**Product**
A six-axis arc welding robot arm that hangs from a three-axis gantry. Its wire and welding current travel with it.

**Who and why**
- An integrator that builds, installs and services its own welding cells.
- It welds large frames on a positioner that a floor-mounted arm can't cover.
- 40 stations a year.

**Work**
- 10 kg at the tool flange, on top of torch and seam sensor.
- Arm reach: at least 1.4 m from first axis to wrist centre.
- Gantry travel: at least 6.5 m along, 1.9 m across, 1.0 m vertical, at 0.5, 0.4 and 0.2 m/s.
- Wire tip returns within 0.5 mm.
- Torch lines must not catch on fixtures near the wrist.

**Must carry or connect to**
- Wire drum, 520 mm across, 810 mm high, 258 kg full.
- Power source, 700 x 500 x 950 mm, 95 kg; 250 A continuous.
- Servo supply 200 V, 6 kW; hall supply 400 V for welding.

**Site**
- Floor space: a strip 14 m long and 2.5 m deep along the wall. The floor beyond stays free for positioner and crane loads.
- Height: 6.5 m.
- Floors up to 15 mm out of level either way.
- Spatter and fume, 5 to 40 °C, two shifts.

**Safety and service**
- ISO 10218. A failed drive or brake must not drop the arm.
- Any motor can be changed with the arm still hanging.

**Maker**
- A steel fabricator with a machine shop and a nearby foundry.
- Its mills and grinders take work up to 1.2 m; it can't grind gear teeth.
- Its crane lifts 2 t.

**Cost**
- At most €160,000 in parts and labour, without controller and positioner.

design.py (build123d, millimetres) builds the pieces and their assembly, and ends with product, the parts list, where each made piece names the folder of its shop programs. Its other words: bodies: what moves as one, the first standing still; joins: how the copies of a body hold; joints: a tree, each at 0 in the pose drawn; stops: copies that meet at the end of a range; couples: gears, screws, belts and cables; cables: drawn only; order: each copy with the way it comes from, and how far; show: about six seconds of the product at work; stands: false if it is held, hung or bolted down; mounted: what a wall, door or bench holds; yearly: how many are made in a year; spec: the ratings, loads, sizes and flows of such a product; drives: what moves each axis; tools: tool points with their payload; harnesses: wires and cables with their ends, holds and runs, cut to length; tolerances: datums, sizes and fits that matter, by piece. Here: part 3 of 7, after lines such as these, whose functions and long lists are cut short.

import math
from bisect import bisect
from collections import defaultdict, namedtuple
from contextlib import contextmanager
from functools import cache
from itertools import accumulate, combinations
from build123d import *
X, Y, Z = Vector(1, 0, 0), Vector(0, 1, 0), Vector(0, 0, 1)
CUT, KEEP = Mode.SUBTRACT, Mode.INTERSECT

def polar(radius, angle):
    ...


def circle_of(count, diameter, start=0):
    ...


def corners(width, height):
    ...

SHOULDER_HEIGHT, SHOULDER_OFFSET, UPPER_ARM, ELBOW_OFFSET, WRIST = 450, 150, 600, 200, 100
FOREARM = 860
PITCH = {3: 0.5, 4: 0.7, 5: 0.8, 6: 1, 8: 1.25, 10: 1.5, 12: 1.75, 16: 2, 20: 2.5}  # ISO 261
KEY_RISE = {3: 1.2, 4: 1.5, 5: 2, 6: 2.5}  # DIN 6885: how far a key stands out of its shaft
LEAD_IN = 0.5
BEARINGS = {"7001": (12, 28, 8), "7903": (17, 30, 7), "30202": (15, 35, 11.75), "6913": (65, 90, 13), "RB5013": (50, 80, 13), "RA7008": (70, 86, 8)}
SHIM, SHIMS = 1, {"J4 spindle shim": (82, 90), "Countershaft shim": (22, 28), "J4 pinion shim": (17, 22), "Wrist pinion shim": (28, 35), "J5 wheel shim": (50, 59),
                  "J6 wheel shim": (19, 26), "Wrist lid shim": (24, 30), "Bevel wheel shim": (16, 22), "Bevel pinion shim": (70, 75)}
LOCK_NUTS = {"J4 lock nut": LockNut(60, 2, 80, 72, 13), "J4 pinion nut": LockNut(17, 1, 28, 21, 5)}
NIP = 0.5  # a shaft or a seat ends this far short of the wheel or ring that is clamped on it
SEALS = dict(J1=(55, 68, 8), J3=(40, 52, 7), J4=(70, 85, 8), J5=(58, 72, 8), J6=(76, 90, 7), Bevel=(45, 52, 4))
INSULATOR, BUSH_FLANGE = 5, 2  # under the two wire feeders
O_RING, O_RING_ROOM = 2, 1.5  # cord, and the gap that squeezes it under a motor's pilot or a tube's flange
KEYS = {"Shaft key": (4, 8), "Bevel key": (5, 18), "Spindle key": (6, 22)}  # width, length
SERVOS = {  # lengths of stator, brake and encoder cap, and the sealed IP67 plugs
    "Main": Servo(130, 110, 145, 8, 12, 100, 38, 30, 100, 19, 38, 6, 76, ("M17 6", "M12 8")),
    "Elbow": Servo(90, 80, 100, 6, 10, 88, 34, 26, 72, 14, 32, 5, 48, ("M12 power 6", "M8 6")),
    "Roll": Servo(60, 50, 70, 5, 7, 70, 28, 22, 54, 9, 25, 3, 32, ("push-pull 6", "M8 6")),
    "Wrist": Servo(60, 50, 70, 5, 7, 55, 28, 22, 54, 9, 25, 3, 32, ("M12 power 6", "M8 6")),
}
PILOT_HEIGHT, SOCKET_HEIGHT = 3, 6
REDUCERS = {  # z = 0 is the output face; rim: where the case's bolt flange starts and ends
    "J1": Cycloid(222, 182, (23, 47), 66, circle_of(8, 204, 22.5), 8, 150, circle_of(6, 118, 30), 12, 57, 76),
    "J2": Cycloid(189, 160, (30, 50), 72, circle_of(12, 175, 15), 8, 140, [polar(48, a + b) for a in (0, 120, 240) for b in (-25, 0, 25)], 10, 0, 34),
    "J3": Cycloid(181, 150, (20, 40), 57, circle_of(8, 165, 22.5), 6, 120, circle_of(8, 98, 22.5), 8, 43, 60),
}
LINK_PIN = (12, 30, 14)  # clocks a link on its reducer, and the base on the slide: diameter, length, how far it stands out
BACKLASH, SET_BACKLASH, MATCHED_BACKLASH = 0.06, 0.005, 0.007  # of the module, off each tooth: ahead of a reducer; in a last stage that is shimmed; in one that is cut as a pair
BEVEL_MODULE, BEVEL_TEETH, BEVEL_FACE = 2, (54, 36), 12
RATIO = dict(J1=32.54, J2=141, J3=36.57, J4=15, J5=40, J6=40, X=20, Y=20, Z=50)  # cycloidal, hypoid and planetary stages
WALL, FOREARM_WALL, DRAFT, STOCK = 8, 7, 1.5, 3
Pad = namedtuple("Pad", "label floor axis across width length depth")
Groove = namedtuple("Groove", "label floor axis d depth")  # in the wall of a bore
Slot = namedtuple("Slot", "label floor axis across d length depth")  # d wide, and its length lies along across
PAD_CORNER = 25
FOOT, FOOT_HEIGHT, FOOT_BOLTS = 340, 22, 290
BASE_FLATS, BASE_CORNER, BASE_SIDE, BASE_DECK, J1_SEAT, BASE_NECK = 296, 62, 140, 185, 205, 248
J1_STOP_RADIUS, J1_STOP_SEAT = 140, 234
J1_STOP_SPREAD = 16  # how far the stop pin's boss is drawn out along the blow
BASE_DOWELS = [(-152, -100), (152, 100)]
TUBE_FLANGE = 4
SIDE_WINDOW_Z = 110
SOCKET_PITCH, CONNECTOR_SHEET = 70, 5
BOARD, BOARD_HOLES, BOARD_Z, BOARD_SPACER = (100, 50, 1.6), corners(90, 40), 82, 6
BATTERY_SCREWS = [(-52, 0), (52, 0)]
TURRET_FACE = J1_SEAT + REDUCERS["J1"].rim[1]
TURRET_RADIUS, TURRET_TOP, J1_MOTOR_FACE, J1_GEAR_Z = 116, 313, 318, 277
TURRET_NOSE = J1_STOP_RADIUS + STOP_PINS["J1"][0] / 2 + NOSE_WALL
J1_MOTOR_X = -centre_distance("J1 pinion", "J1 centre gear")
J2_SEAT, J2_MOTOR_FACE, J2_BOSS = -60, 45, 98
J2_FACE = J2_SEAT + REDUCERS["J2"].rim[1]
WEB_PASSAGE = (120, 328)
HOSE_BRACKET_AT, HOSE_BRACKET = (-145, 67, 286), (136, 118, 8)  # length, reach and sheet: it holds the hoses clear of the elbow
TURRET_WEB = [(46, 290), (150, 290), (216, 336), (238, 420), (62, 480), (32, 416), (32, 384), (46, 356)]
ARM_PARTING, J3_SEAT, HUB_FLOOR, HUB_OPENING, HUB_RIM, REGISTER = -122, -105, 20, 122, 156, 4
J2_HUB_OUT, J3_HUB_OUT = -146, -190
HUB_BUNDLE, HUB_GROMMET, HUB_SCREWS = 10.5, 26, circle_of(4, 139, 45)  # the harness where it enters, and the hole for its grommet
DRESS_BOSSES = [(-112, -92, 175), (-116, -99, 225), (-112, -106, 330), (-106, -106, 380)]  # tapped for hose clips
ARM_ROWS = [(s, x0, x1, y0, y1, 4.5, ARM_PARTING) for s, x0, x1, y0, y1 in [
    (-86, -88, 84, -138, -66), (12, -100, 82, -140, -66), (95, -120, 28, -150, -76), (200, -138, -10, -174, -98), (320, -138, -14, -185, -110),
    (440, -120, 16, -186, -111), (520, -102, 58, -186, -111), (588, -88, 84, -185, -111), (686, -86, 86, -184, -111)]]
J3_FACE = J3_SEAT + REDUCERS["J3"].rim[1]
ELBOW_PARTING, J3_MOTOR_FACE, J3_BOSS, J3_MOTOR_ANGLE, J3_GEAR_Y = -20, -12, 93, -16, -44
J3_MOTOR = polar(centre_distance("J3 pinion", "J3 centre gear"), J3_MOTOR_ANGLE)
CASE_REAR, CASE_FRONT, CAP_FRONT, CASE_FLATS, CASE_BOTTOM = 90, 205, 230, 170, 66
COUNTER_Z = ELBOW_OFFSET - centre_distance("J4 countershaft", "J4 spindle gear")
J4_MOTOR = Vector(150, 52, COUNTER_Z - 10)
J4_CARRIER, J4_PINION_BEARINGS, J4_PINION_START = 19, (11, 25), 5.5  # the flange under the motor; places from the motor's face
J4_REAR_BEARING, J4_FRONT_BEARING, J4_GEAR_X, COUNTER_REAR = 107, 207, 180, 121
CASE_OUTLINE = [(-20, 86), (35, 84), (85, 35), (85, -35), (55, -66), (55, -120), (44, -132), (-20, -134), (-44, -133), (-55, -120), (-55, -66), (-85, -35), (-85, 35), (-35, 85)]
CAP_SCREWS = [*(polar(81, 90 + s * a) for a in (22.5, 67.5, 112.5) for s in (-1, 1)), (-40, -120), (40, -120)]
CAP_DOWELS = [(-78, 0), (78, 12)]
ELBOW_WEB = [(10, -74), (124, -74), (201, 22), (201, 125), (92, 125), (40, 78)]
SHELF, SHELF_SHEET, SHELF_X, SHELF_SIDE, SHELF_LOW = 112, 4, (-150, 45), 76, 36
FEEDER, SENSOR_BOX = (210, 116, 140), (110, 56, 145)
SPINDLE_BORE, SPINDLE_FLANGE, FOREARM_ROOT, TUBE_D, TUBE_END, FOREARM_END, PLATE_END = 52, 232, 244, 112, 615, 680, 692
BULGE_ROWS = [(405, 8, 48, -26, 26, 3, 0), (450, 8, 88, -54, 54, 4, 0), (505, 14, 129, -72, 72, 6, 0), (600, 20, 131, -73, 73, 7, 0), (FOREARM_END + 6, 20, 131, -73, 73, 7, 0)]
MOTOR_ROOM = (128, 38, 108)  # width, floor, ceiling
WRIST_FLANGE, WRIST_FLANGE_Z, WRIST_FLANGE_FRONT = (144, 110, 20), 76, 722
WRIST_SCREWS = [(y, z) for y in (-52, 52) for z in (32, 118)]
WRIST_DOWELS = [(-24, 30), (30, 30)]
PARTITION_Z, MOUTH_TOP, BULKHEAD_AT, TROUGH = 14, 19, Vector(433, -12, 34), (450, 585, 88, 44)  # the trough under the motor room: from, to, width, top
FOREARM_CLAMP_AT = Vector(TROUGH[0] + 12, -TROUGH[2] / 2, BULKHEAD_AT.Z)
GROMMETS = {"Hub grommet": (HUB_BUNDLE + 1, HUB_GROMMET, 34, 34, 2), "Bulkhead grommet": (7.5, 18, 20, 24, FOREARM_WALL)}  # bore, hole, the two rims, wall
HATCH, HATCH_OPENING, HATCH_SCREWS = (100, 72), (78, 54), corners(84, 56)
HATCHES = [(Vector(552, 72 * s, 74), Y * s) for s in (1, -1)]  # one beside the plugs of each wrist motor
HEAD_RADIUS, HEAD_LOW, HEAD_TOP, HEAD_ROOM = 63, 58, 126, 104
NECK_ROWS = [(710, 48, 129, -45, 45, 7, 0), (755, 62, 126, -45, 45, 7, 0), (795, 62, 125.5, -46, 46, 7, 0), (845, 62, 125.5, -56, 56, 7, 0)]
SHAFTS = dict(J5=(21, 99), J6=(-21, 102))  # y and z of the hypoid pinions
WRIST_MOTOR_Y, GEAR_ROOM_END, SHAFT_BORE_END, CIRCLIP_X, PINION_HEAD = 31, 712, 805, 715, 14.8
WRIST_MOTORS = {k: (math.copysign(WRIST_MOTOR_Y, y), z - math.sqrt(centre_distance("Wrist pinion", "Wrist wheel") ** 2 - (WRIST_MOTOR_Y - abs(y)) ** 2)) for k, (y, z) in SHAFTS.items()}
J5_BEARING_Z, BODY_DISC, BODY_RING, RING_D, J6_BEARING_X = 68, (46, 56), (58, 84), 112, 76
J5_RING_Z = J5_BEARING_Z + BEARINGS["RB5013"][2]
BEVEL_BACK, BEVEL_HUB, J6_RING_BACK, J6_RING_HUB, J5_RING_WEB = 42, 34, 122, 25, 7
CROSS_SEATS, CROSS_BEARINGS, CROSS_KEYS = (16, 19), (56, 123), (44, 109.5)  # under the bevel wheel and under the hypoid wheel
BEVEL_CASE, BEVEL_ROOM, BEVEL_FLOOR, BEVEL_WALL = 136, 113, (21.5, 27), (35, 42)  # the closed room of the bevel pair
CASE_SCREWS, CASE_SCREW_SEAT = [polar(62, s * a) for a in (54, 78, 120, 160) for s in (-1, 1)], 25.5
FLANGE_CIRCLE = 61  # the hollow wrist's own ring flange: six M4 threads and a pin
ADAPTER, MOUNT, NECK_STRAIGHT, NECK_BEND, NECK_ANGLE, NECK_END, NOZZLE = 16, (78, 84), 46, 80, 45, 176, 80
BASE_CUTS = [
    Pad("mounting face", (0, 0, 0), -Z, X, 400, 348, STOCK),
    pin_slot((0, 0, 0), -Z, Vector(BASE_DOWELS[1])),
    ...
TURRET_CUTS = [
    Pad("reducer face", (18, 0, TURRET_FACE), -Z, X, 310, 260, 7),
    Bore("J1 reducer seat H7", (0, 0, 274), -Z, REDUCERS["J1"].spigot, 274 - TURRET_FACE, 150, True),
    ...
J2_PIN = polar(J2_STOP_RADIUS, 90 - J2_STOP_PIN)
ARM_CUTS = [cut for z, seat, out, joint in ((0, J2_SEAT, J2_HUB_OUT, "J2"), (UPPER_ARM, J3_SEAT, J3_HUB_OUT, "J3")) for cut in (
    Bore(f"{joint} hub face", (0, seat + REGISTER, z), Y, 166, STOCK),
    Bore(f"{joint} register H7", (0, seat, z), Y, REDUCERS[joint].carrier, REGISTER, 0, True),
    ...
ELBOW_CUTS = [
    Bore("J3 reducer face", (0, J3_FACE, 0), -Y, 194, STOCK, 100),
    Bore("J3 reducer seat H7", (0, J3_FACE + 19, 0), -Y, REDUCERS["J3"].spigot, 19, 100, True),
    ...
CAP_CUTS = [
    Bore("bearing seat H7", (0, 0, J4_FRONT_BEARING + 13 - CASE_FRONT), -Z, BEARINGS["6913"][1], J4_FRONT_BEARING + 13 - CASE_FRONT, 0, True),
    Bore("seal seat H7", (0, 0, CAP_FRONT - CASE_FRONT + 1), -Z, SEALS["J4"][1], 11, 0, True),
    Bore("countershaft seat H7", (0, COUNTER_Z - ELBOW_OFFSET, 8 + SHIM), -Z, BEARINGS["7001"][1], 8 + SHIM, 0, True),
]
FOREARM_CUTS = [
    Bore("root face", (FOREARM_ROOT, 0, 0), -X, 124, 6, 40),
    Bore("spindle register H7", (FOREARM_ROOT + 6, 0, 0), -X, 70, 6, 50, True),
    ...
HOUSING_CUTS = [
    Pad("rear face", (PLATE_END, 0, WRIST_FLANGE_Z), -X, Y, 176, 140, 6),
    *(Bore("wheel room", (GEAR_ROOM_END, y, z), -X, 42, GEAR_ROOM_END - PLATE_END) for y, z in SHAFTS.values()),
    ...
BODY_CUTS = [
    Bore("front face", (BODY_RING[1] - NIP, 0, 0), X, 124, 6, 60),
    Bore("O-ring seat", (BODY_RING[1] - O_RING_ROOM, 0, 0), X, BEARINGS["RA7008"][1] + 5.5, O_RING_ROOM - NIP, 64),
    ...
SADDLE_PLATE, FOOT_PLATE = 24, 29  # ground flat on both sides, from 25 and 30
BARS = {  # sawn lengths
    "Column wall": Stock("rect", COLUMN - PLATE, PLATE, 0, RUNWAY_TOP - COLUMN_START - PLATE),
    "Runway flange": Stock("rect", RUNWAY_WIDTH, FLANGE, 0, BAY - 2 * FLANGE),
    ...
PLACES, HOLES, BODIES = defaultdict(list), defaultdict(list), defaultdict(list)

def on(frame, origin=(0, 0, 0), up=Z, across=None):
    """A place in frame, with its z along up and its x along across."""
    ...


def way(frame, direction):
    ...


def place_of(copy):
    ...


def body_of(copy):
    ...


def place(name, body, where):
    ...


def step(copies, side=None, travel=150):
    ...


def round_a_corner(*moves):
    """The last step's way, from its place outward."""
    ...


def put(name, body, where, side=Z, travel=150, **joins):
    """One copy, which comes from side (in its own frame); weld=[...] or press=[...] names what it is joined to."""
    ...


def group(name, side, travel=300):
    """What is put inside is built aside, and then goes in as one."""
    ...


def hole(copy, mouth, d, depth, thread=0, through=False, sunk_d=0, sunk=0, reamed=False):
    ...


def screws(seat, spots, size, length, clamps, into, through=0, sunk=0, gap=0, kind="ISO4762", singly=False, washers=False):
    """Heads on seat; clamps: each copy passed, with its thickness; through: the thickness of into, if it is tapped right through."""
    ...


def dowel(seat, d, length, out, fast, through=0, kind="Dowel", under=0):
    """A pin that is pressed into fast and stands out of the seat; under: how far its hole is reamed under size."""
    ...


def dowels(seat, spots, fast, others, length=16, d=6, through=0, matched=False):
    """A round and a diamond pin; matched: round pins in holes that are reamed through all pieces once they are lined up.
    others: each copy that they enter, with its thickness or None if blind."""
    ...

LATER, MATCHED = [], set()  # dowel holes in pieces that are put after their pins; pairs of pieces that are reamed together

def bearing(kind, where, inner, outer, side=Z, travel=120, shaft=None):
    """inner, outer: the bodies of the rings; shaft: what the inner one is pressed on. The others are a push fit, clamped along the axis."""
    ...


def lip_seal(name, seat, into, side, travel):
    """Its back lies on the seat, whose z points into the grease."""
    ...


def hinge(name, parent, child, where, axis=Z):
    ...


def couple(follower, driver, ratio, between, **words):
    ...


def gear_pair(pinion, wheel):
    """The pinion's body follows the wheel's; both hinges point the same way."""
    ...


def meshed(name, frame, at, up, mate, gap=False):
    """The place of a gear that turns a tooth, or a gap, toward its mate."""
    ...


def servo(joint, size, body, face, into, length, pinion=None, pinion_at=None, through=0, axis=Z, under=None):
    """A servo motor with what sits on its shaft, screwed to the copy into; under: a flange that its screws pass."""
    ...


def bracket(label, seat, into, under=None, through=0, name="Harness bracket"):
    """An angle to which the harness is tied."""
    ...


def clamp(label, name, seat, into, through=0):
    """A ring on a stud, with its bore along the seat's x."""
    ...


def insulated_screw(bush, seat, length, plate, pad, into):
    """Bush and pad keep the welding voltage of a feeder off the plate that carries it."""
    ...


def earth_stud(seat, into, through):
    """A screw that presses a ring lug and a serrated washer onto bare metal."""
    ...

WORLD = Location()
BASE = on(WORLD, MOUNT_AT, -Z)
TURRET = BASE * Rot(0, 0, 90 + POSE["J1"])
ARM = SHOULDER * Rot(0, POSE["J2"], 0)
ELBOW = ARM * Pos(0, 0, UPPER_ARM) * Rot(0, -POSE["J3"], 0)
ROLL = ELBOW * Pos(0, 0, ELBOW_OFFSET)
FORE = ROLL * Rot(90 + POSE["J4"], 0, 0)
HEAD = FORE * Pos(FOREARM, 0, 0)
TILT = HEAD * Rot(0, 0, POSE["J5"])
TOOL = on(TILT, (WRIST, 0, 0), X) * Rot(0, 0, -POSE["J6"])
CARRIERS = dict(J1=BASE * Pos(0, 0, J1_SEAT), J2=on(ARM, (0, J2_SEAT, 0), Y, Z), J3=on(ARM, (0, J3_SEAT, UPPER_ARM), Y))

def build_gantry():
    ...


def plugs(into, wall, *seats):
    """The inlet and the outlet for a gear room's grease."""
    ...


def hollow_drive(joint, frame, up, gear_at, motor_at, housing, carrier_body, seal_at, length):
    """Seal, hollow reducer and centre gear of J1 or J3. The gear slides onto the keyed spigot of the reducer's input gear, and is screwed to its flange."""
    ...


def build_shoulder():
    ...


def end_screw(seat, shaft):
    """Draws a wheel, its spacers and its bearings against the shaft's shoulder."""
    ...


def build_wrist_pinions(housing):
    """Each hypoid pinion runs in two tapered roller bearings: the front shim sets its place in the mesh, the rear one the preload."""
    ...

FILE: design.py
def build_flange(disc):
    """The case that closes round the bevel pair, and the flange. Two lip seals keep the grease in, outside the flange and on the cable tube."""
    with group("wrist body", way(TILT, -Z), 80):
        body = put("Wrist body", "wrist", TILT)
        put("J6 cable tube", "wrist", on(TILT, up=X), travel=60, press=[body])
        plugs(body, 14, *(on(TILT, (0, s * BEVEL_CASE / 2, 35), Y * s) for s in (-1, 1)))
    screws(on(TILT, (0, 0, CASE_SCREW_SEAT), -Z), CASE_SCREWS, 4, 30, {body: BODY_DISC[0] - CASE_SCREW_SEAT}, disc, BODY_DISC[1] - BODY_DISC[0], sunk=4)
    with group("flange", way(TOOL, Z), 80):
        flange = put("Tool flange", "flange", TOOL)
        lip_seal("Bevel", on(TOOL, (0, 0, FLANGE_END + SEALS["Bevel"][2]), -Z), flange, Z, 20)
        bearing("RA7008", TOOL * Pos(0, 0, J6_BEARING_X - WRIST), "flange", "wrist", -Z, 30)
        put("Bevel pinion shim", "flange", TOOL * Pos(0, 0, J6_BEARING_X - SHIM - WRIST), -Z, 30)
        bevel = put("J6 bevel pinion", "flange", on(TILT, up=X, across=Z) * Rot(0, 0, 180 / BEVEL_TEETH[1]), -Z, 30)
        screws(TOOL * Pos(0, 0, -5), circle_of(6, FLANGE_CIRCLE, 15), 4, 25, {flange: -5 - FLANGE_END}, bevel, sunk=5, gap=NIP)
        dowel(TOOL_PIN, 4, 10, 4, flange)
    seat = on(TILT, (BODY_RING[1], 0, 0), X)
    put("Seal ring O ring", "wrist", seat * Pos(0, 0, -O_RING_ROOM), travel=30)
    retainer = put("J6 seal ring", "wrist", seat)
    screws(seat * Pos(0, 0, 7), circle_of(6, 101), 4, 16, {retainer: 7}, body, sunk=5, gap=NIP)
    lip_seal("J6", on(seat, (0, 0, 5 + SEALS["J6"][2]), -Z), retainer, -Z, 30)
    couple("J6 cross shaft", "J6", BEVEL_TEETH[1] / BEVEL_TEETH[0], ["J6 bevel wheel-1", bevel])


def build_wrist():
    """The wrist housing with its two hypoid sets, the tilting body and the flange."""
    housing, cross = put("Wrist housing", "forearm", FORE), "J6 cross shaft"
    lip_seal("J5", HEAD * Pos(0, 0, HEAD_LOW), housing, -Z, 30)
    bearing("RB5013", HEAD * Pos(0, 0, J5_BEARING_Z), "wrist", "forearm")
    keeper = put("J5 bearing keeper", "forearm", HEAD * Pos(0, 0, J5_RING_Z))
    screws(HEAD * Pos(0, 0, J5_RING_Z + 3), circle_of(6, 91), 4, 10, {keeper: 3}, housing, gap=NIP, kind="ISO7380")
    hub, disc = put("J5 hub", "wrist", TILT, -Z, 60), put("Wrist disc", "wrist", TILT, -Z, 60)
    bearing("7903", TILT * Pos(0, 0, CROSS_BEARINGS[0]), cross, "wrist", Z, 80, f"{cross}-1")
    put("J5 wheel shim", "wrist", TILT * Pos(0, 0, J5_RING_Z), travel=60)
    rings = dict(J5=put("J5 hypoid wheel", "wrist", TILT * Pos(0, 0, J5_RING_Z + SHIM)))
    screws(place_of(rings["J5"]) * Pos(0, 0, J5_RING_WEB), circle_of(8, 40, 22.5), 5, 45,
           {rings["J5"]: J5_RING_WEB + NIP, hub: J5_RING_Z + SHIM - NIP - HUB_FOOT}, disc, HUB_FOOT - DISC_FOOT)
    # The cross shaft carries one and a half times J6's torque. It runs in the hub and in the lid, with its hypoid wheel between the two bearings.
    shaft = put(cross, cross, TILT)
    put("Bevel wheel shim", cross, TILT * Pos(0, 0, CROSS_BEARINGS[0] - SHIM), -Z, 40)
    put("Bevel key", cross, on(TILT, (CROSS_SEATS[0] / 2, 0, CROSS_KEYS[0]), X, Z), press=[shaft])
    round_a_corner(way(TILT, X) * 3.5, way(TILT, -Z) * 40)
    put("J6 bevel wheel", cross, TILT, -Z, 40, press=[shaft])
    end_screw(on(TILT, (0, 0, BEVEL_HUB), -Z), shaft)
    build_wrist_pinions(housing)
    put("J6 wheel shim", cross, TILT * Pos(0, 0, J6_RING_BACK - J6_RING_HUB - SHIM), travel=60)
    put("Spindle key", cross, on(TILT, (CROSS_SEATS[1] / 2, 0, CROSS_KEYS[1]), X, Z), travel=10, press=[shaft])
    rings["J6"] = put("J6 hypoid wheel", cross, on(TILT, (0, 0, J6_RING_BACK), -Z), -Z, 40, press=[shaft])
    bearing("7903", TILT * Pos(0, 0, CROSS_BEARINGS[1]), cross, "forearm", Z, 20, shaft)
    put("Wrist lid shim", "forearm", HEAD * Pos(0, 0, CROSS_BEARINGS[1] + BEARINGS["7903"][2]), travel=20)
    screws(HEAD * Pos(0, 0, HEAD_TOP + LID), circle_of(6, 115, 30), 4, 12, {put("Wrist lid", "forearm", HEAD): LID}, housing)
    plugs(housing, 14, *(on(HEAD, (0, s * HEAD_RADIUS, 100), Y * s) for s in (-1, 1)))
    plugs(housing, 34, *(on(FORE, (GEAR_ROOM_END - 10, math.copysign(WRIST_FLANGE[0] / 2, y), z), Y * math.copysign(1, y)) for y, z in SHAFTS.values()))
    hinge(cross, "wrist", cross, TILT * Pos(0, 0, J5_BEARING_Z))
    build_flange(disc)
    couple("J5 pinion shaft", "J5", RATIO["J5"], ["J5 hypoid pinion-1", rings["J5"]], unit=True)
    couple("J6 pinion shaft", cross, -RATIO["J6"], ["J6 hypoid pinion-1", rings["J6"]], unit=True)

    dowels(on(FORE, (PLATE_END, 0, 0), -X, -Y), [(-y, z) for y, z in WRIST_DOWELS], housing, {"Wrist motor plate-1": PLATE_END - FOREARM_END, "Forearm-1": None}, 28)
    plate = put("Wrist motor plate", "forearm", on(FORE, (FOREARM_END, 0, 0), X), -Z, 40)
    for n, (k, (y, z)) in enumerate(WRIST_MOTORS.items(), 1):
        servo(k, "Wrist", "forearm", on(FORE, (FOREARM_END, y, z), X), plate, 16, "Wrist pinion", meshed("Wrist pinion", FORE, (WHEEL_X + 10.5, y, z), -X, (0, *SHAFTS[k]), True), PLATE_END - FOREARM_END)
        gear_pair(f"Wrist pinion-{n}", f"Wrist wheel-{n}")


WHEEL_X, HUB_FOOT, DISC_FOOT, LID = GEAR_ROOM_END - 16, BODY_DISC[1] - 2, BODY_DISC[0] - 3, 4
FLANGE_END, TOOL_PIN = J6_BEARING_X + 2 + NIP - WRIST, TOOL * Pos(*polar(FLANGE_CIRCLE / 2, 30))
SPINDLE_KEY_X, COUNTER_KEY_X = J4_GEAR_X + 13, COUNTER_REAR + 15


def build_forearm():
    """Forearm and spindle, with the cap, bearings and gear that go into the elbow with them."""
    forearm, axis = put("Forearm", "forearm", FORE), on(ROLL, up=X, across=-Z)
    put("Bulkhead grommet", "forearm", on(FORE, BULKHEAD_AT, X))
    round_a_corner(way(FORE, X) * 90, way(FORE, Z) * 40, way(FORE, X) * 200)
    clamp("forearm", "Forearm clamp", on(FORE, FOREARM_CLAMP_AT, Y), forearm, 15)
    round_a_corner(way(FORE, Y) * 20, way(FORE, X) * 60, way(FORE, Z) * 40, way(FORE, X) * 200)
    spindle = put("J4 spindle", "forearm", axis, -Z, 30)
    screws(on(FORE, (SPINDLE_FLANGE + 6.5, 0, 0), -X), circle_of(8, 92, 22.5), 6, 20, {spindle: FOREARM_ROOT - SPINDLE_FLANGE - 6.5}, forearm, sunk=6.5)
    with group("J4 cap", way(ROLL, -X), 180):
        cap = put("J4 bearing cap", "elbow", on(ROLL, (CASE_FRONT, 0, 0), X))
        lip_seal("J4", on(axis, (0, 0, CAP_FRONT), -Z), cap, -Z, 20)
        bearing("6913", axis * Pos(0, 0, J4_FRONT_BEARING), "forearm", "elbow", -Z, 30)
        # Both seats of the countershaft are bored in line. Its teeth are finished to suit the wheel and the measured centre distance, for 0.02 of backlash.
        seat = place_of(cap) * Pos(0, COUNTER_Z - ELBOW_OFFSET)
        put("Countershaft shim", "elbow", seat * Pos(0, 0, BEARINGS["7001"][2]), -Z, 30)
        bearing("7001", seat, "J4 countershaft", "elbow", -Z, 30, "J4 countershaft-1")
    put("Spindle key", "forearm", on(axis, (BEARINGS["6913"][0] / 2, 0, SPINDLE_KEY_X), X, Z), travel=10, press=[spindle])
    put("J4 spindle gear", "forearm", axis * Pos(0, 0, J4_GEAR_X), -Z)
    put("J4 spacer", "forearm", axis * Pos(0, 0, J4_REAR_BEARING + 13), -Z)
    bearing("6913", axis * Pos(0, 0, J4_REAR_BEARING), "forearm", "elbow", -Z, 40)
    put("J4 lock nut", "forearm", axis * Pos(0, 0, J4_REAR_BEARING - 13), -Z, 30)


def build_j4_drive(elbow, wheel):
    """The hypoid pinion runs in a preloaded pair of its own; the motor's keyed shaft slides into it and only turns it."""
    face, rotor = on(ELBOW, J4_MOTOR + Y * J4_CARRIER, -Y, -Z), "J4 rotor"
    put(f"Pilot {SERVOS['Roll'].pilot} O ring", "elbow", face * Pos(0, 0, J4_CARRIER + PILOT_HEIGHT), -Z, 30)
    with group("J4 pinion carrier", way(face, -Z), 60):
        carrier = put("J4 pinion carrier", "elbow", face)
        rear, front = (face * Pos(0, 0, z) for z in J4_PINION_BEARINGS)
        with group("J4 pinion shaft", way(face, Z), 40):  # both bearings are pressed on with the pinion's collar on the anvil
            pinion = put("J4 hypoid pinion", rotor, face * Pos(0, 0, J4_PINION_START))
            put("J4 pinion shim", rotor, front * Pos(0, 0, BEARINGS["7903"][2]), -Z, 40)
            bearing("7903", front, rotor, "elbow", -Z, 40, pinion)
        bearing("7903", rear, rotor, "elbow", -Z, 30, pinion)
        put("J4 pinion nut", rotor, face * Pos(0, 0, J4_PINION_BEARINGS[0] - LOCK_NUTS["J4 pinion nut"].length), -Z, 30)
    servo("J4", "Roll", "elbow", face, elbow, 35, under={carrier: J4_CARRIER})
    couple(rotor, "J4 countershaft", RATIO["J4"], [pinion, wheel], unit=True)

def build_elbow():
    elbow, motor = put("Elbow housing", "elbow", ELBOW), Vector(J3_MOTOR[0], J3_MOTOR_FACE, J3_MOTOR[1])
    hollow_drive("J3", ELBOW, Y, J3_GEAR_Y, motor, elbow, "upper arm", -29, 30)
    servo("J3", "Elbow", "elbow", on(ELBOW, motor, -Y, -X), elbow, 20, "J3 pinion", meshed("J3 pinion", ELBOW, (motor.X, J3_GEAR_Y - 1, motor.Z), Y, (0, 0, 0), True), axis=-Z)
    gear_pair("J3 pinion-1", "J3 centre gear-1")
    plugs(elbow, 19, *(on(ELBOW, (x, J3_MOTOR_FACE, z), Y) for x, z in ((0, -50), (-36, -30))))
    bracket("elbow", on(ELBOW, (-7, J3_MOTOR_FACE, 4), Y, -X), elbow, name="Elbow harness bracket")
    clamp("spindle", "Harness clamp", on(ELBOW, (62, J3_MOTOR_FACE, 62), Y, Z), elbow)
    where, name = meshed("J4 countershaft", ELBOW, (0, 0, COUNTER_Z), X, (0, 0, ELBOW_OFFSET), True), "J4 countershaft"
    put("Countershaft shim", "elbow", where * Pos(0, 0, COUNTER_REAR - SHIM))
    put("J4 spindle shim", "elbow", on(ROLL, (J4_REAR_BEARING - SHIM, 0, 0), X))
    with group(name, way(ELBOW, X)):
        shaft = put(name, name, where)
        put("Shaft key", name, on(where, (6, 0, COUNTER_KEY_X), X, Z), travel=10, press=[shaft])
        wheel = put("J4 hypoid wheel", name, where * Pos(0, 0, COUNTER_REAR + 8), -Z, 40, press=[shaft])
        bearing("7001", where * Pos(0, 0, COUNTER_REAR), name, "elbow", -Z, 20, shaft)
    hinge(name, "elbow", name, where * Pos(0, 0, J4_GEAR_X))
    dowels(on(ROLL, (CASE_FRONT, 0, 0), X), CAP_DOWELS, elbow, {"J4 bearing cap-1": None})
    with group("forearm", way(ELBOW, X), 200):
        build_forearm()
    screws(on(ROLL, (CAP_FRONT - 7, 0, 0), X), CAP_SCREWS, 6, 30, {"J4 bearing cap-1": CAP_FRONT - CASE_FRONT - 7}, elbow, sunk=7, singly=True)
    gear_pair(shaft, "J4 spindle gear-1")
    build_j4_drive(elbow, wheel)
    plugs(elbow, 20, *(on(ROLL, (160, s * CASE_FLATS / 2, 0), Y * s) for s in (-1, 1)))
    with group("wrist", way(FORE, X), 200):
        build_wrist()
    screws(on(FORE, (WRIST_FLANGE_FRONT, 0, 0), X), WRIST_SCREWS, 6, 55, {"Wrist housing-1": WRIST_FLANGE_FRONT - PLATE_END, "Wrist motor plate-1": PLATE_END - FOREARM_END}, "Forearm-1", singly=True)
    seat = on(ROLL, (CASE_REAR, 0, 0), -X, -Y)
    screws(seat * Pos(0, 0, 2), circle_of(4, 140, 45), 4, 10, {put("Elbow back plate", "elbow", seat): 2}, elbow)


def cover(name, seat, spots, into, thickness, size=4, length=10, sunk=0):
    copy = put(name, body_of(into), seat, travel=200)
    screws(seat * Pos(0, 0, thickness), spots, size, length, {copy: thickness}, into, sunk=sunk)
    return copy


# Covers stand on their seat with x along the link's x; on the motor side their y is the link's -z.
J2_COVER_SCREWS = [(SHOULDER_OFFSET, -SHOULDER_HEIGHT + s * 84) for s in (-1, 1)]
J3_COVER_SCREWS, J4_COVER_SCREWS = [(-22, 58), (123, 0)], [(106, -100), (194, -100)]
CONNECTOR_PLATE = on(BASE, (0, -BASE_SIDE, SIDE_WINDOW_Z), -Y)
EARTH_AT, LOCK_WASHER, RING_LUG = on(BASE, (0, -BASE_SIDE, SIDE_WINDOW_Z + 42), Y), 0.6, 0.8
BOARD_AT = on(BASE, (0, BASE_SIDE + BOARD_SPACER, BOARD_Z), Y)
BATTERY_AT = on(BASE, (BASE_SIDE, 0, 140), X)
FEEDER_AT = ELBOW * Pos(-85, 0, SHELF)
SENSOR_BOX_AT = on(ELBOW, (5, SHELF_SIDE, 118), Y)
HOSE_ARM_AT = on(ELBOW, (-60, SHELF_SIDE + 10, 48), Y, -X)
MOUNT_FACE = TOOL * Pos(0, 0, ADAPTER)
NECK_TIP = MOUNT_FACE * Pos(NECK_BEND, 0, MOUNT[1] + NECK_STRAIGHT) * Rot(0, NECK_ANGLE, 0) * Pos(-NECK_BEND, 0, NECK_END)


def build_arm():
    for spot in BASE_DOWELS:
        dowel(BASE * Pos(*spot), *LINK_PIN, "Slide foot-1", FOOT_PLATE)
    with group("arm", -Z):
        build_shoulder()
        hole("Base-1", on(BASE, BASE_DOWELS[0], -Z), LINK_PIN[0], LINK_PIN[2] + 2, reamed=True)
        with group("elbow", way(ARM, Y)):
            build_elbow()
        floor = CARRIERS["J3"] * Pos(0, 0, -HUB_FLOOR)
        screws(floor * Rot(180, 0, 0), REDUCERS["J3"].carrier_holes, 8, 35, {"Upper arm-1": HUB_FLOOR}, "J3 reducer carrier-1", washers=True)
        put("J3 tube O ring", "upper arm", floor, -Z, 100)
        screws(floor * Pos(0, 0, -TUBE_FLANGE) * Rot(180, 0, 0), circle_of(3, 64), 4, 12, {put("J3 cable tube", "upper arm", floor, -Z, 200): TUBE_FLANGE}, "Upper arm-1")
        with group("connector plate", way(CONNECTOR_PLATE, Z), 60):
            plate = put("Connector plate", "slide", CONNECTOR_PLATE)
            for s in (-1, 1):
                seat = CONNECTOR_PLATE * Pos(s * SOCKET_PITCH / 2, 0, CONNECTOR_SHEET)
                screws(seat * Pos(0, 0, 5), [(0, -43), (0, 43)], 4, 10, {put("Base socket", "slide", seat, travel=40): 5}, plate, CONNECTOR_SHEET)
            earth_stud(EARTH_AT, plate, CONNECTOR_SHEET)
        screws(CONNECTOR_PLATE * Pos(0, 0, CONNECTOR_SHEET), corners(144, 120), 4, 12, {plate: CONNECTOR_SHEET}, "Base-1", 13)
        spacers = [put("Board spacer", "slide", BOARD_AT * Pos(*spot, -BOARD_SPACER), travel=20) for spot in BOARD_HOLES]
        board = put("Encoder backup board", "slide", BOARD_AT)
        for spacer, spot in zip(spacers, BOARD_HOLES):
            screws(BOARD_AT * Pos(0, 0, BOARD[2]), [spot], 3, 14, {board: BOARD[2], spacer: BOARD_SPACER}, "Base-1", 13)
        screws(BATTERY_AT * Pos(0, 0, 3), BATTERY_SCREWS, 4, 10, {put("Battery box", "slide", BATTERY_AT): 3}, "Base-1", 13)
        for at, out in HATCHES:
            cover("Forearm hatch", on(FORE, at, out), HATCH_SCREWS, "Forearm-1", 2)
        seat = on(ARM, (0, J2_HUB_OUT, 0), -Y)
        with group("J2 hub cover", way(seat, Z), 40):  # two halves close round the slit grommet
            put("Hub grommet", "upper arm", seat)
            halves = [put("J2 hub cover", "upper arm", seat * Rot(0, 0, turn), Y, 30) for turn in (0, 180)]
        for half in halves:
            screws(place_of(half) * Pos(0, 0, 2), HUB_SCREWS[:2], 4, 10, {half: 2}, "Upper arm-1")
    # Drawn to 200 N m, each screw presses its heavy washer onto the casting with 75 MPa.
    screws(BASE * Pos(0, 0, FOOT_HEIGHT), corners(FOOT_BOLTS, FOOT_BOLTS), 16, 55, {"Base-1": FOOT_HEIGHT}, "Slide foot-1", FOOT_PLATE, sunk=2, singly=True, washers=True)

    strap = put("Hose bracket", "turret", on(TURRET, HOSE_BRACKET_AT) * Rot(0, -40, 0), Y, 60)
    screws(on(place_of(strap), Y * HOSE_BRACKET[2], Y), [(-6, 0), (14, 0)], 6, 20, {strap: HOSE_BRACKET[2]}, "Turret-1")
    clamp("turret hose", "Hose clamp", on(place_of(strap), (*HOSE_BRACKET[:2], 0), Y, X * 2 + Z), strap, HOSE_BRACKET[2])
    with group("feeder shelf", way(ELBOW, -X)):
        shelf = put("Feeder shelf", "elbow", on(ELBOW, (sum(SHELF_X) / 2, 0, 0), X))
        arm = put("Hose arm", "elbow", HOSE_ARM_AT, weld=[shelf])
        put("Hose arm end", "elbow", HOSE_ARM_AT * Pos(BARS["Hose arm"].length - 14, -10, 0) * Rot(0, 0, -120), X, weld=[arm])
        clamp("hose arm", "Hose clamp", on(HOSE_ARM_AT, (BARS["Hose arm"].length - 44, 10, 0), Y, X + Z * 2), arm, 20)
    seat = on(ELBOW, (0, J3_MOTOR_FACE + SHELF_SHEET, 0), Y)
    screws(seat, SHELF_SCREWS, 6, 16, {shelf: SHELF_SHEET}, "Elbow housing-1", singly=True)
    for spot in SHELF_SCREWS:  # the driver passes the outer leg
        hole(shelf, on(ELBOW, (0, SHELF_SIDE, 0), Y) * Pos(*spot), 12, SHELF_SHEET, through=True)
    pad = put("Feeder insulator", "elbow", FEEDER_AT)
    feeder = put("Wire feeder", "elbow", FEEDER_AT * Pos(0, 0, INSULATOR))
    for seat in (on(FEEDER_AT, (x, y, -SHELF_SHEET), -Z) for x in (-50, -15) for y in (12, 46)):
        insulated_screw("Insulating bush", seat, 20, shelf, pad, feeder)
    screws(SENSOR_BOX_AT * Pos(0, 0, 6), [(-40, 30), (26, 28)], 4, 12, {put("Sensor interface box", "elbow", SENSOR_BOX_AT): 6}, shelf, SHELF_SHEET, sunk=SENSOR_BOX[1] - 6)
    put("Flange liner", "flange", TOOL, travel=80)  # keeps the torch cable off the flange and the cable tube
    adapter = put("Torch insulator", "flange", TOOL)
    hole(adapter, TOOL_PIN * Pos(0, 0, ADAPTER), 4.1, ADAPTER, through=True)
    screws(TOOL * Pos(0, 0, 8), circle_of(6, FLANGE_CIRCLE, 45), 4, 16, {adapter: 8}, "Tool flange-1", sunk=ADAPTER - 8)
    torch = [place("Torch collision mount", "flange", MOUNT_FACE), place("Torch neck", "flange", MOUNT_FACE * Pos(0, 0, MOUNT[1])), place("Gas nozzle", "flange", NECK_TIP)]
    step(torch, way(TOOL, Z))
    screws(MOUNT_FACE * Pos(0, 0, 6), circle_of(4, 88, 45), 5, 20, {torch[0]: 6}, adapter, ADAPTER + 3)
    seat = on(MOUNT_FACE, (MOUNT[0] / 2 + 6, 0, 56), X, Z)
    screws(seat * Pos(0, 0, 6), [(-16, -10), (-16, 10)], 5, 16, {put("Seam sensor", "flange", seat): 6}, torch[0])

    cover("J3 hub cover", on(ARM, (0, J3_HUB_OUT, UPPER_ARM), -Y), HUB_SCREWS, "Upper arm-1", 2)
    cover("J2 motor cover", on(TURRET, (0, J2_MOTOR_FACE, 0), Y), J2_COVER_SCREWS, "Turret-1", 4, length=12, sunk=180)
    cover("J3 motor cover", on(ELBOW, (0, J3_MOTOR_FACE, 0), Y), J3_COVER_SCREWS, "Elbow housing-1", 4, length=12, sunk=180)
    cover("J4 motor cover", on(ELBOW, (0, J4_MOTOR.Y, 0), Y), J4_COVER_SCREWS, "Elbow housing-1", 7, length=16, sunk=145)
    for name, seat, spots in (("Base side cover", on(BASE, (0, BASE_SIDE, 118), Y), corners(144, 116)), ("Battery dome", on(BASE, (BASE_SIDE, 0, 0), X), DOME_SCREWS)):
        screws(seat * Pos(0, 0, 4), spots, 4, 12, {put(name, "slide", seat): 4}, "Base-1", 13, sunk=125)


SHELF_SCREWS, DOME_SCREWS = [(-50, -54), (-12, -72), (30, -68)], [(0, 52), (-70, 165), (70, 165)]

build_gantry()
build_arm()
for pinned, mouth, pin_d, pin_depth, right_through in LATER:
    hole(pinned, mouth, pin_d, pin_depth, through=right_through, reamed=True)


# ================================================================ Features
FRONT = Plane(origin=(0, 0, 0), x_dir=X, z_dir=-Y)  # sketch x, y are the piece's x, z
SIDE = Plane.YZ  # sketch x, y are the piece's y, z


def outline(plane, points, radius=0):
    with BuildSketch(plane) as sketch:
        Polygon(*points, align=None)
        if radius:
            fillet(sketch.vertices(), radius)
    return sketch.sketch


def oblong(plane, width, height, radius=0, at=((0, 0),)):
    with BuildSketch(plane) as sketch:
        with Locations(*at):
            RectangleRounded(width, height, radius) if radius else Rectangle(width, height)
    return sketch.sketch


def disc(plane, diameter, at=((0, 0),)):
    with BuildSketch(plane) as sketch:
        with Locations(*at):
            Circle(diameter / 2)
    return sketch.sketch


def octagon(width, corner, height=None):
    a, b = width / 2, (height or width) / 2
    return [(a, b - corner), (a - corner, b), (corner - a, b), (-a, b - corner), (-a, corner - b), (corner - a, -b), (a - corner, -b), (a, corner - b)]


def block(x0, x1, y0, y1, z0, z1, mode=Mode.ADD, radius=0):
    extrude(oblong(Plane.XY.offset(z0), x1 - x0, y1 - y0, radius, [((x0 + x1) / 2, (y0 + y1) / 2)]), z1 - z0, mode=mode)


def rod(diameter, start, axis, length, mode=Mode.ADD, taper=0):
    with Locations(Plane(start, z_dir=axis)):
        if taper:
            Cone(diameter / 2, diameter / 2 - length * math.tan(math.radians(taper)), length, align=(Align.CENTER, Align.CENTER, Align.MIN), mode=mode)
        else:
            Cylinder(diameter / 2, length, align=(Align.CENTER, Align.CENTER, Align.MIN), mode=mode)


def spun(points, mode=Mode.ADD):
    """Revolves (radius, z) points about Z."""
    revolve(outline(FRONT, points), Axis.Z, mode=mode)


def chamfered(points):
    """A counter-clockwise lathe profile with a lead-in on each outside corner."""
    out = []
    for before, here, after in zip(points[-1:] + points, points, points[1:] + points[:1]):
        a, b = Vector(*here) - Vector(*before), Vector(*after) - Vector(*here)
        if here[0] > 0 and a.normalized().cross(b.normalized()).Z > 0.99 and min(a.length, b.length) > 2.5 * LEAD_IN:
            out += [tuple(Vector(*here) - a.normalized() * LEAD_IN)[:2], tuple(Vector(*here) + b.normalized() * LEAD_IN)[:2]]
        else:
            out.append(here)
    return out


def tap_drill(size):
    return {8: 6.8, 12: 10.2}.get(size, size - PITCH[size])


@cache
def bit(d, depth, thread, through, sunk_d, sunk, reamed):
    """The room that drill, tap and counterbore leave."""
    core, end = (tap_drill(d) if thread else d) / 2, depth + 0.5 * through
    steps = [(sunk_d / 2, sunk)] * bool(sunk) + [(d / 2, thread)] * bool(thread and not through) + [(d / 2 if through else core, end)]
    points, top = [(0, 0.5)], 0.5
    for radius, deep in steps:
        points += [(radius, top), (radius, -deep)]
        top = -deep
    with BuildPart() as p:
        spun(points + [(0, -end - (not through) * core / math.tan(math.radians(59)))])
    return p.part


def drilled(name):
    """All holes that the screws and pins of the layout ask of this piece."""
    if HOLES[name]:
        add([Plane(h.at, z_dir=h.axis) * bit(*h[2:]) for h in HOLES[name]], mode=CUT)


def machined(cuts):
    """Takes away what the mill does."""
    rooms = []
    for cut in cuts:
        with BuildPart(mode=Mode.PRIVATE) as room:
            if isinstance(cut, Pad):
                extrude(oblong(Plane.XY, cut.width, cut.length, PAD_CORNER), cut.depth + 0.5)
            elif isinstance(cut, Slot):
                with BuildSketch() as slot:
                    SlotOverall(cut.length, cut.d)
                extrude(slot.sketch, cut.depth + 0.5)
            elif isinstance(cut, Groove):
                rod(cut.d, (0, 0, 0), Z, cut.depth)
            else:
                r, top = cut.d / 2, cut.depth + 0.5
                spun([(0, 0), (r, 0), *([(r, cut.depth - LEAD_IN), (r + LEAD_IN + 0.5, top)] if cut.fit else [(r, top)]), (0, top)])
        rooms.append(on(WORLD, cut.floor, cut.axis, getattr(cut, "across", None)) * room.part)
    add(rooms, mode=CUT)


def drawn(points, parting, low, high, radius=0):
    """An x, z outline drawn from the parting at that y to both sides, with draft."""
    with BuildPart() as p:
        extrude(outline(FRONT.offset(-parting), points, radius), parting - low, taper=DRAFT)
        extrude(outline(Plane((0, parting, 0), X, Y), [(x, -z) for x, z in reversed(points)], radius), high - parting, taper=DRAFT)
    return p.part


def span(x0, x1, z0, z1):
    return [(x0, z0), (x1, z0), (x1, z1), (x0, z1)]


def boss(diameter, x, z, parting, low, high, mode=Mode.ADD, taper=DRAFT):
    rod(diameter, (x, parting, z), -Y, parting - low, mode, taper)
    rod(diameter, (x, parting, z), Y, high - parting, mode, taper)


def keyway(bore, key, z0, z1):
    block(0, bore / 2 + KEY_RISE[key] + 0.2, -key / 2, key / 2, z0, z1, CUT)


def key_seat(shaft, z, name="Shaft key"):
    width, length = KEYS[name]
    with BuildSketch(Plane((shaft / 2 + KEY_RISE[width] - width, 0, z), Z, X)) as slot:
        SlotOverall(length, width)
    extrude(slot.sketch, width, mode=CUT)


def flank(module, teeth, radius, backlash):
    """Half the angle that a 20 degree involute tooth takes at this radius."""
    base = module * teeth / 2 * math.cos(math.radians(20))
    involute = lambda a: math.tan(a) - a
    return math.degrees((math.pi / 2 - backlash) / teeth + involute(math.radians(20)) - involute(math.acos(min(base / radius, 1))))


def toothed(plane, module, teeth, backlash=BACKLASH):
    """One tooth, patterned round the wheel."""
    pitch = module * teeth / 2
    root, tip = pitch - 1.25 * module, pitch + module
    start = max(pitch * math.cos(math.radians(20)), pitch - module)
    foot = flank(module, teeth, start, backlash) + math.degrees(0.15 * module / root)
    with BuildLine() as tooth:
        for s in (-1, 1):
            Line(polar(root, s * foot), polar(start, s * flank(module, teeth, start, backlash)))
            ThreePointArc(*(polar(r, s * flank(module, teeth, r, backlash)) for r in (start, pitch, tip)))
        Line(*(polar(tip, s * flank(module, teeth, tip, backlash)) for s in (-1, 1)))
        Line(polar(root, foot), polar(root, 360 / teeth - foot))
    return plane * Face(Wire([edge.rotate(Axis.Z, 360 * k / teeth) for k in range(teeth) for edge in tooth.edges()]))


def section(x, y0, y1, z0, z1, n, mid, slope):
    """The outline across X at x: y0 to y1 wide at height mid, z0 to z1 high; n from 2 (an ellipse) up; both halves lean in by slope."""
    y, half, edges = (y0 + y1) / 2, (y1 - y0) / 2, []
    for high in (z1 - mid, z0 - mid):
        lean = min(slope * abs(high), 0.6 * half)
        turns = [k * math.pi / 400 for k in range(401)]
        rise = [abs(math.sin(t)) ** (2 / n) if 0 < k < 400 else 0 for k, t in enumerate(turns)]
        fine = [Vector(x, y + (half - lean * r) * math.copysign(abs(math.cos(t)) ** (2 / n), math.cos(t)), mid + high * r) for t, r in zip(turns, rise)]
        run = [0, *accumulate((b - a).length for a, b in zip(fine, fine[1:]))]
        spots = [(bisect(run, s := run[-1] * k / 12) - 1, s) for k in range(1, 12)]
        points = [fine[0], *(fine[i] + (fine[i + 1] - fine[i]) * ((s - run[i]) / (run[i + 1] - run[i])) for i, s in spots), fine[-1]]
        ways = [Vector(0, -lean, sign * high).normalized() * (run[-1] / 12) for sign in (1, -1)]
        edges.append(Edge.make_spline(points, ways, parameters=list(range(13)), scale=False))
    return Wire(edges)


def barrel(row, depth):
    """Rows that close an end as a joint's barrel about z."""
    x, y0, y1, z0, z1, n, mid = row
    y, out = (y0 + y1) / 2, []
    for f in (0.12, 0.2, 0.3, 0.4, 0.5, 0.6, 0.7, 0.8, 0.87, 0.93, 0.97, 0.99, 1):
        fz = 1 - (1 - f) ** 4 * 1.3
        out.append((x + depth * (1 - math.sqrt(1 - f * f)), y + (y0 - y) * f, y + (y1 - y) * f, mid + (z0 - mid) * fz, mid + (z1 - mid) * fz, n, mid))
    return out


def even(rows):
    """Rows at even steps, on curves that pass through the given ones and never overshoot them."""
    steps = [math.hypot(b[0] - a[0], max(abs(v - u) for u, v in zip(a[1:5], b[1:5]))) for a, b in zip(rows, rows[1:])]
    rates = [[(v - u) / h for u, v in zip(a, b)] for a, b, h in zip(rows, rows[1:], steps)]
    slopes = [rates[0], *([2 * p * q / (p + q) if p * q > 0 else 0 for p, q in zip(a, b)] for a, b in zip(rates, rates[1:])), rates[-1]]
    out, count = [], min(max(round(sum(steps) / 20), 10), 40)
    for i in range(count):
        s, k = i * sum(steps) / (count - 1), 0
        while k < len(steps) - 1 and s > steps[k]:
            s, k = s - steps[k], k + 1
        t, h = s / steps[k], steps[k]
        out.append([(1 + 2 * t) * (1 - t) ** 2 * a + t * (1 - t) ** 2 * h * p + t * t * (3 - 2 * t) * b + t * t * (t - 1) * h * q for a, b, p, q in zip(rows[k], rows[k + 1], slopes[k], slopes[k + 1])])
    return out


def sculpted(rows, plane, wall=0, ends=None):
    """A smooth solid along the plane's x through rows; with wall, the room inside it; ends: the radii of two barrels."""
    rows = [(*r[:6], r[6] if len(r) > 6 else (r[3] + r[4]) / 2) for r in rows]
    near = lambda items, k: (items[max(k - 1, 0)], items[min(k + 1, len(items) - 1)])
    rate = lambda pair, i: (pair[1][i] - pair[0][i]) / (pair[1][0] - pair[0][0])
    rows = [(r[0], *(r[i] + wall * math.hypot(1, rate(near(rows, k), i)) * (1 if i % 2 else -1) for i in range(1, 5)), *r[5:]) for k, r in enumerate(rows)]
    if ends:
        rows = barrel((rows[0][0] + wall, *rows[0][1:]), ends[0] - wall) + rows[1:-1] + barrel((rows[-1][0] - wall, *rows[-1][1:]), wall - ends[1])[::-1]
    rows = even(rows)
    steep = [min(math.hypot(1, max(abs(rate(near(rows, k), i)) for i in (1, 2))), 4) for k in range(len(rows))]
    return Solid.make_loft([plane * section(*r, math.tan(math.radians(2)) * s) for r, s in zip(rows, steep)])


# ================================================================ Castings of the arm
# The small fillets that a pattern maker waxes into the inside corners are left sharp
# The foundry hardens and ages every casting to T6 before it is machined
def base_skin():
    with BuildPart() as p:
        floor = Plane.XY.offset(-STOCK)
        extrude(oblong(floor, FOOT, FOOT, 26), FOOT_HEIGHT + STOCK + 2, taper=DRAFT)
        extrude(outline(floor, octagon(BASE_FLATS, BASE_CORNER), 24), BASE_DECK + 16, taper=DRAFT)
        fillet(p.edges().group_by(Axis.Z)[-1], 8)
        rod(262, (0, 0, BASE_DECK), Z, BASE_NECK + STOCK - BASE_DECK, taper=9)
        with BuildSketch(floor):
            with Locations((0, 2 - J1_STOP_RADIUS)):
                SlotCenterToCenter(J1_STOP_SPREAD, 56)
        extrude(amount=J1_STOP_SEAT + 2 * STOCK, taper=2)
        rod(222, (0, 0, BASE_NECK + STOCK), -Z, BASE_NECK - J1_SEAT - 7, CUT, 2)
        rod(140, (0, 0, J1_SEAT + 11), -Z, 11 - STOCK, CUT, 5)
    return p.part


def base_core():
    with BuildPart() as p:
        inside = octagon(BASE_FLATS - 30, BASE_CORNER - 11)
        extrude(outline(Plane.XY.offset(-STOCK), inside, 18), BASE_DECK, taper=DRAFT)
        fillet(p.edges().group_by(Axis.Z)[-1], 6)
        extrude(outline(Plane(Z * -STOCK, X, -Z), inside, 18), 30, taper=5)
    return p.part


def make_base():
    with BuildPart() as p:
        add(base_skin())
        add(base_core(), mode=CUT)
        machined(BASE_CUTS)
        drilled("Base")
    return p.part


def turret_skin():
    with BuildPart() as p:
        with BuildSketch(Plane.XY.offset(TURRET_FACE - 10)):
            Circle(TURRET_RADIUS)
            Polygon((90, -50), (TURRET_NOSE + 2, -13), (TURRET_NOSE + 2, 13), (90, 50), align=None)
        extrude(amount=80)
        add(drawn(span(-170, TURRET_NOSE, TURRET_FACE - 6, TURRET_TOP), 0, -120, 120), mode=KEEP)
        add(drawn(span(J1_MOTOR_X - 68, 20, 260, J1_MOTOR_FACE + 4), 0, -70, 70, 6))
        add(drawn(TURRET_WEB, 0, J2_FACE - STOCK, 34, 14))
        boss(2 * J2_BOSS, SHOULDER_OFFSET, SHOULDER_HEIGHT, 0, J2_FACE - STOCK, J2_MOTOR_FACE + STOCK)
        boss(100, SHOULDER_OFFSET, SHOULDER_HEIGHT, 0, -20, 60, CUT, -2)
        boss(26, WEB_PASSAGE[0], WEB_PASSAGE[1] + 6, 0, -20, 40, CUT, -3)
    return p.part


def turret_core():
    with BuildPart() as p:
        rod(158, (0, 0, TURRET_FACE - 70), Z, 362 - TURRET_FACE)
    return p.part


def make_turret():
    with BuildPart() as p:
        add(turret_skin())
        add(turret_core(), mode=CUT)
        machined(TURRET_CUTS)
        drilled("Turret")
    return p.part


ARM_PLANE = Plane((0, 0, 0), Z, Y)
HUBS = ((0, J2_SEAT, J2_HUB_OUT), (UPPER_ARM, J3_SEAT, J3_HUB_OUT))


def upper_arm_skin():
    with BuildPart() as p:
        add(sculpted(ARM_ROWS, ARM_PLANE, ends=(86, 86)))
        for z, seat, out in HUBS:
            boss(HUB_RIM + 2, 0, z, ARM_PARTING, out - STOCK, seat + REGISTER + STOCK)
        rod(48, (J2_PIN[0], ARM_PARTING, J2_PIN[1]), Y, J2_SEAT + STOCK - ARM_PARTING, taper=DRAFT)
        for x, y, z in DRESS_BOSSES:
            rod(20, (x, ARM_PARTING, z), Y, y + STOCK - ARM_PARTING, taper=4)
    return p.part


def upper_arm_core():
    with BuildPart() as p:
        add(sculpted(ARM_ROWS, ARM_PLANE, WALL, (86, 86)))
        for z, seat, out in HUBS:
            rod(190, (0, seat - HUB_FLOOR - STOCK, z), Y, 40, CUT)
            rod(190, (0, out + 16, z), -Y, 40, CUT)
            rod(HUB_OPENING + 2, (0, out + 20, z), -Y, 55, taper=2)
        rod(44, (J2_PIN[0], J2_SEAT - 50, J2_PIN[1]), Y, 56, CUT)
    return p.part


def make_upper_arm():
    with BuildPart() as p:
        add(upper_arm_skin())
        add(upper_arm_core(), mode=CUT)
        machined(ARM_CUTS)
        drilled("Upper arm")
    return p.part


def elbow_skin():
    with BuildPart() as p:
        extrude(outline(Plane((CASE_REAR - 10, 0, ELBOW_OFFSET), Y, X), CASE_OUTLINE), 140)
        add(drawn(span(CASE_REAR - 5, CASE_FRONT + 5, 40, 320), ELBOW_PARTING, -100, 100), mode=KEEP)
        add(drawn(ELBOW_WEB, ELBOW_PARTING, J3_FACE + 8, J3_MOTOR_FACE + STOCK, 12))
        boss(2 * J3_BOSS + 2, 0, 0, ELBOW_PARTING, J3_FACE - STOCK, J3_MOTOR_FACE + STOCK)
        rod(120, (0, J3_FACE - STOCK, 0), Y, 36, CUT, 3)
        extrude(outline(Plane((0, J3_FACE + 8, 0), X, Y), [(132, 40), (132, -56), (188, -56), (188, -26)], 9), 30, taper=4, mode=CUT)
    return p.part


def elbow_core():
    with BuildPart() as p:
        rod(141, (J4_REAR_BEARING + 15, 0, ELBOW_OFFSET), X, 130)
        rod(76, (COUNTER_REAR + 8, 0, COUNTER_Z), X, 123)
        rod(76, (CASE_REAR - 40, 0, ELBOW_OFFSET), X, 90)
    return p.part


def make_elbow_housing():
    with BuildPart() as p:
        add(elbow_skin())
        add(elbow_core(), mode=CUT)
        machined(ELBOW_CUTS)
        drilled("Elbow housing")
    return p.part


def forearm_skin():
    with BuildPart() as p:
        rod(TUBE_D, (FOREARM_ROOT - 8, 0, 0), X, TUBE_END - FOREARM_ROOT + 20)
        add(drawn([(FOREARM_ROOT - 5, -80), (TUBE_END - 10, -80), (TUBE_END + 10, 80), (FOREARM_ROOT - 5, 80)], 0, -80, 80), mode=KEEP)
        add(sculpted(BULGE_ROWS, FRONT))
        add(drawn(span(0, FOREARM_END + 5, -100, 200), 0, -90, 90), mode=KEEP)
        for at, out in HATCHES:
            extrude(oblong(Plane(at - out * 12, X, out), HATCH[0] + 6, HATCH[1] + 6, 10), 12 + STOCK, taper=5)
    return p.part


def forearm_core():
    width, floor, ceiling = MOTOR_ROOM
    with BuildPart() as p:
        rod(58, (FOREARM_ROOT - 50, 0, 0), X, 100)
        rod(TUBE_D - 2 * FOREARM_WALL, (FOREARM_ROOT + 26, 0, 0), X, TUBE_END - FOREARM_ROOT + 30)
        roof = [(BULKHEAD_AT.X, PARTITION_Z), (TROUGH[1], PARTITION_Z), (TUBE_END, MOUTH_TOP), (800, MOUTH_TOP)]  # the mouth flares, so that no edge chafes the torch cable
        add(drawn([*roof, (800, 60), (BULKHEAD_AT.X, 60)], 0, -60, 60), mode=CUT)
        loft([oblong(Plane((x, 0, (low + high) / 2), Y, X), w, high - low, 6)
              for x, w, low, high in ((BULKHEAD_AT.X + FOREARM_WALL, 58, 26, 60), (508, width, floor, ceiling), (FOREARM_END + 50, width, floor, ceiling))], ruled=True)
        start, finish, across, top = TROUGH
        side = [(BULKHEAD_AT.X + FOREARM_WALL, 33), (start, across / 2), (finish, across / 2)]
        extrude(outline(Plane.XY.offset(top), [(x, -y) for x, y in side] + side[::-1]), PARTITION_Z + FOREARM_WALL - top)
        rod(GROMMETS["Bulkhead grommet"][1], BULKHEAD_AT, X, FOREARM_WALL)
    return p.part


def make_forearm():
    with BuildPart() as p:
        add(forearm_skin())
        add(forearm_core(), mode=CUT)
        machined(FOREARM_CUTS)
        drilled("Forearm")
    return p.part


def wrist_housing_skin():
    width, height, corner = WRIST_FLANGE
    crowned = [(width / 2, -height / 2 + 14), (width / 2, height / 2 - 14), (width / 2 - 12, height / 2 - 2), (0, height / 2), (12 - width / 2, height / 2 - 2), (-width / 2, height / 2 - 14)]
    with BuildPart() as p:
        extrude(outline(Plane((PLATE_END - 8, 0, WRIST_FLANGE_Z), Y, X), crowned[1:] + [(-y, -z) for y, z in crowned[1:]]), 50)
        add(drawn(span(PLATE_END - 5, WRIST_FLANGE_FRONT + 4, 0, 200), 0, -80, 80), mode=KEEP)
        add(sculpted(NECK_ROWS, FRONT))
        with BuildPart():
            rod(2 * HEAD_RADIUS, (FOREARM, 0, 40), Z, 100)
            add(drawn(span(700, 1000, HEAD_LOW - 5, HEAD_TOP + 5), 0, -80, 80), mode=KEEP)
    return p.part


def wrist_housing_core():
    with BuildPart() as p:
        rod(64, (FOREARM, 0, HEAD_LOW - 35), Z, 100)
        rod(HEAD_ROOM - 2 * STOCK, (FOREARM, 0, J5_RING_Z + STOCK), Z, 80)
        for y, z in SHAFTS.values():
            rod(BEARINGS["30202"][1] - 2 * STOCK, (PLATE_END - 40, y, z), X, SHAFT_BORE_END - STOCK - PLATE_END + 40)
            rod(18, (SHAFT_BORE_END - 10, y, z), X, 35)
    return p.part


def make_wrist_housing():
    with BuildPart() as p:
        add(wrist_housing_skin())
        add(wrist_housing_core(), mode=CUT)
        machined(HOUSING_CUTS)
        drilled("Wrist housing")
    return p.part

def wrist_body_skin():
    with BuildPart() as p:
        rod(BEVEL_CASE, (0, 0, 10), Z, 50)
        add(drawn(span(-100, 100, BEVEL_FLOOR[0], BODY_DISC[0] + 4), 0, -80, 80), mode=KEEP)
        for diameter, start, end in ((91, BEVEL_WALL[0], BODY_RING[0] + 5), (RING_D - 1, BODY_RING[0] - 1, BODY_RING[1] + 4)):
            with BuildPart():
                rod(diameter, (start - 4, 0, 0), X, end - start + 8)
                add(drawn(span(start, end, -80, 80), 0, -80, 80), mode=KEEP)
    return p.part


def wrist_body_core():
    with BuildPart() as p:
        rod(72, (BEVEL_WALL[1] + STOCK, 0, 0), X, 73)
    return p.part


def make_wrist_body():
    with BuildPart() as p:
        add(wrist_body_skin())
        add(wrist_body_core(), mode=CUT)
        machined(BODY_CUTS)
        drilled("Wrist body")
    return p.part


# ================================================================ Milled and turned pieces of the arm
def cap_outline():
    return outline(Plane.XY, [spot for spot in CASE_OUTLINE if spot[0] != ELBOW_PARTING], 12)


def make_j4_bearing_cap():
    with BuildPart() as p:
        extrude(cap_outline(), CAP_FRONT - CASE_FRONT, Z)
        machined(CAP_CUTS)
        drilled("J4 bearing cap")
    return p.part


def motor_plate_outline():
    return oblong(Plane.XY, *WRIST_FLANGE, [(0, WRIST_FLANGE_Z)])
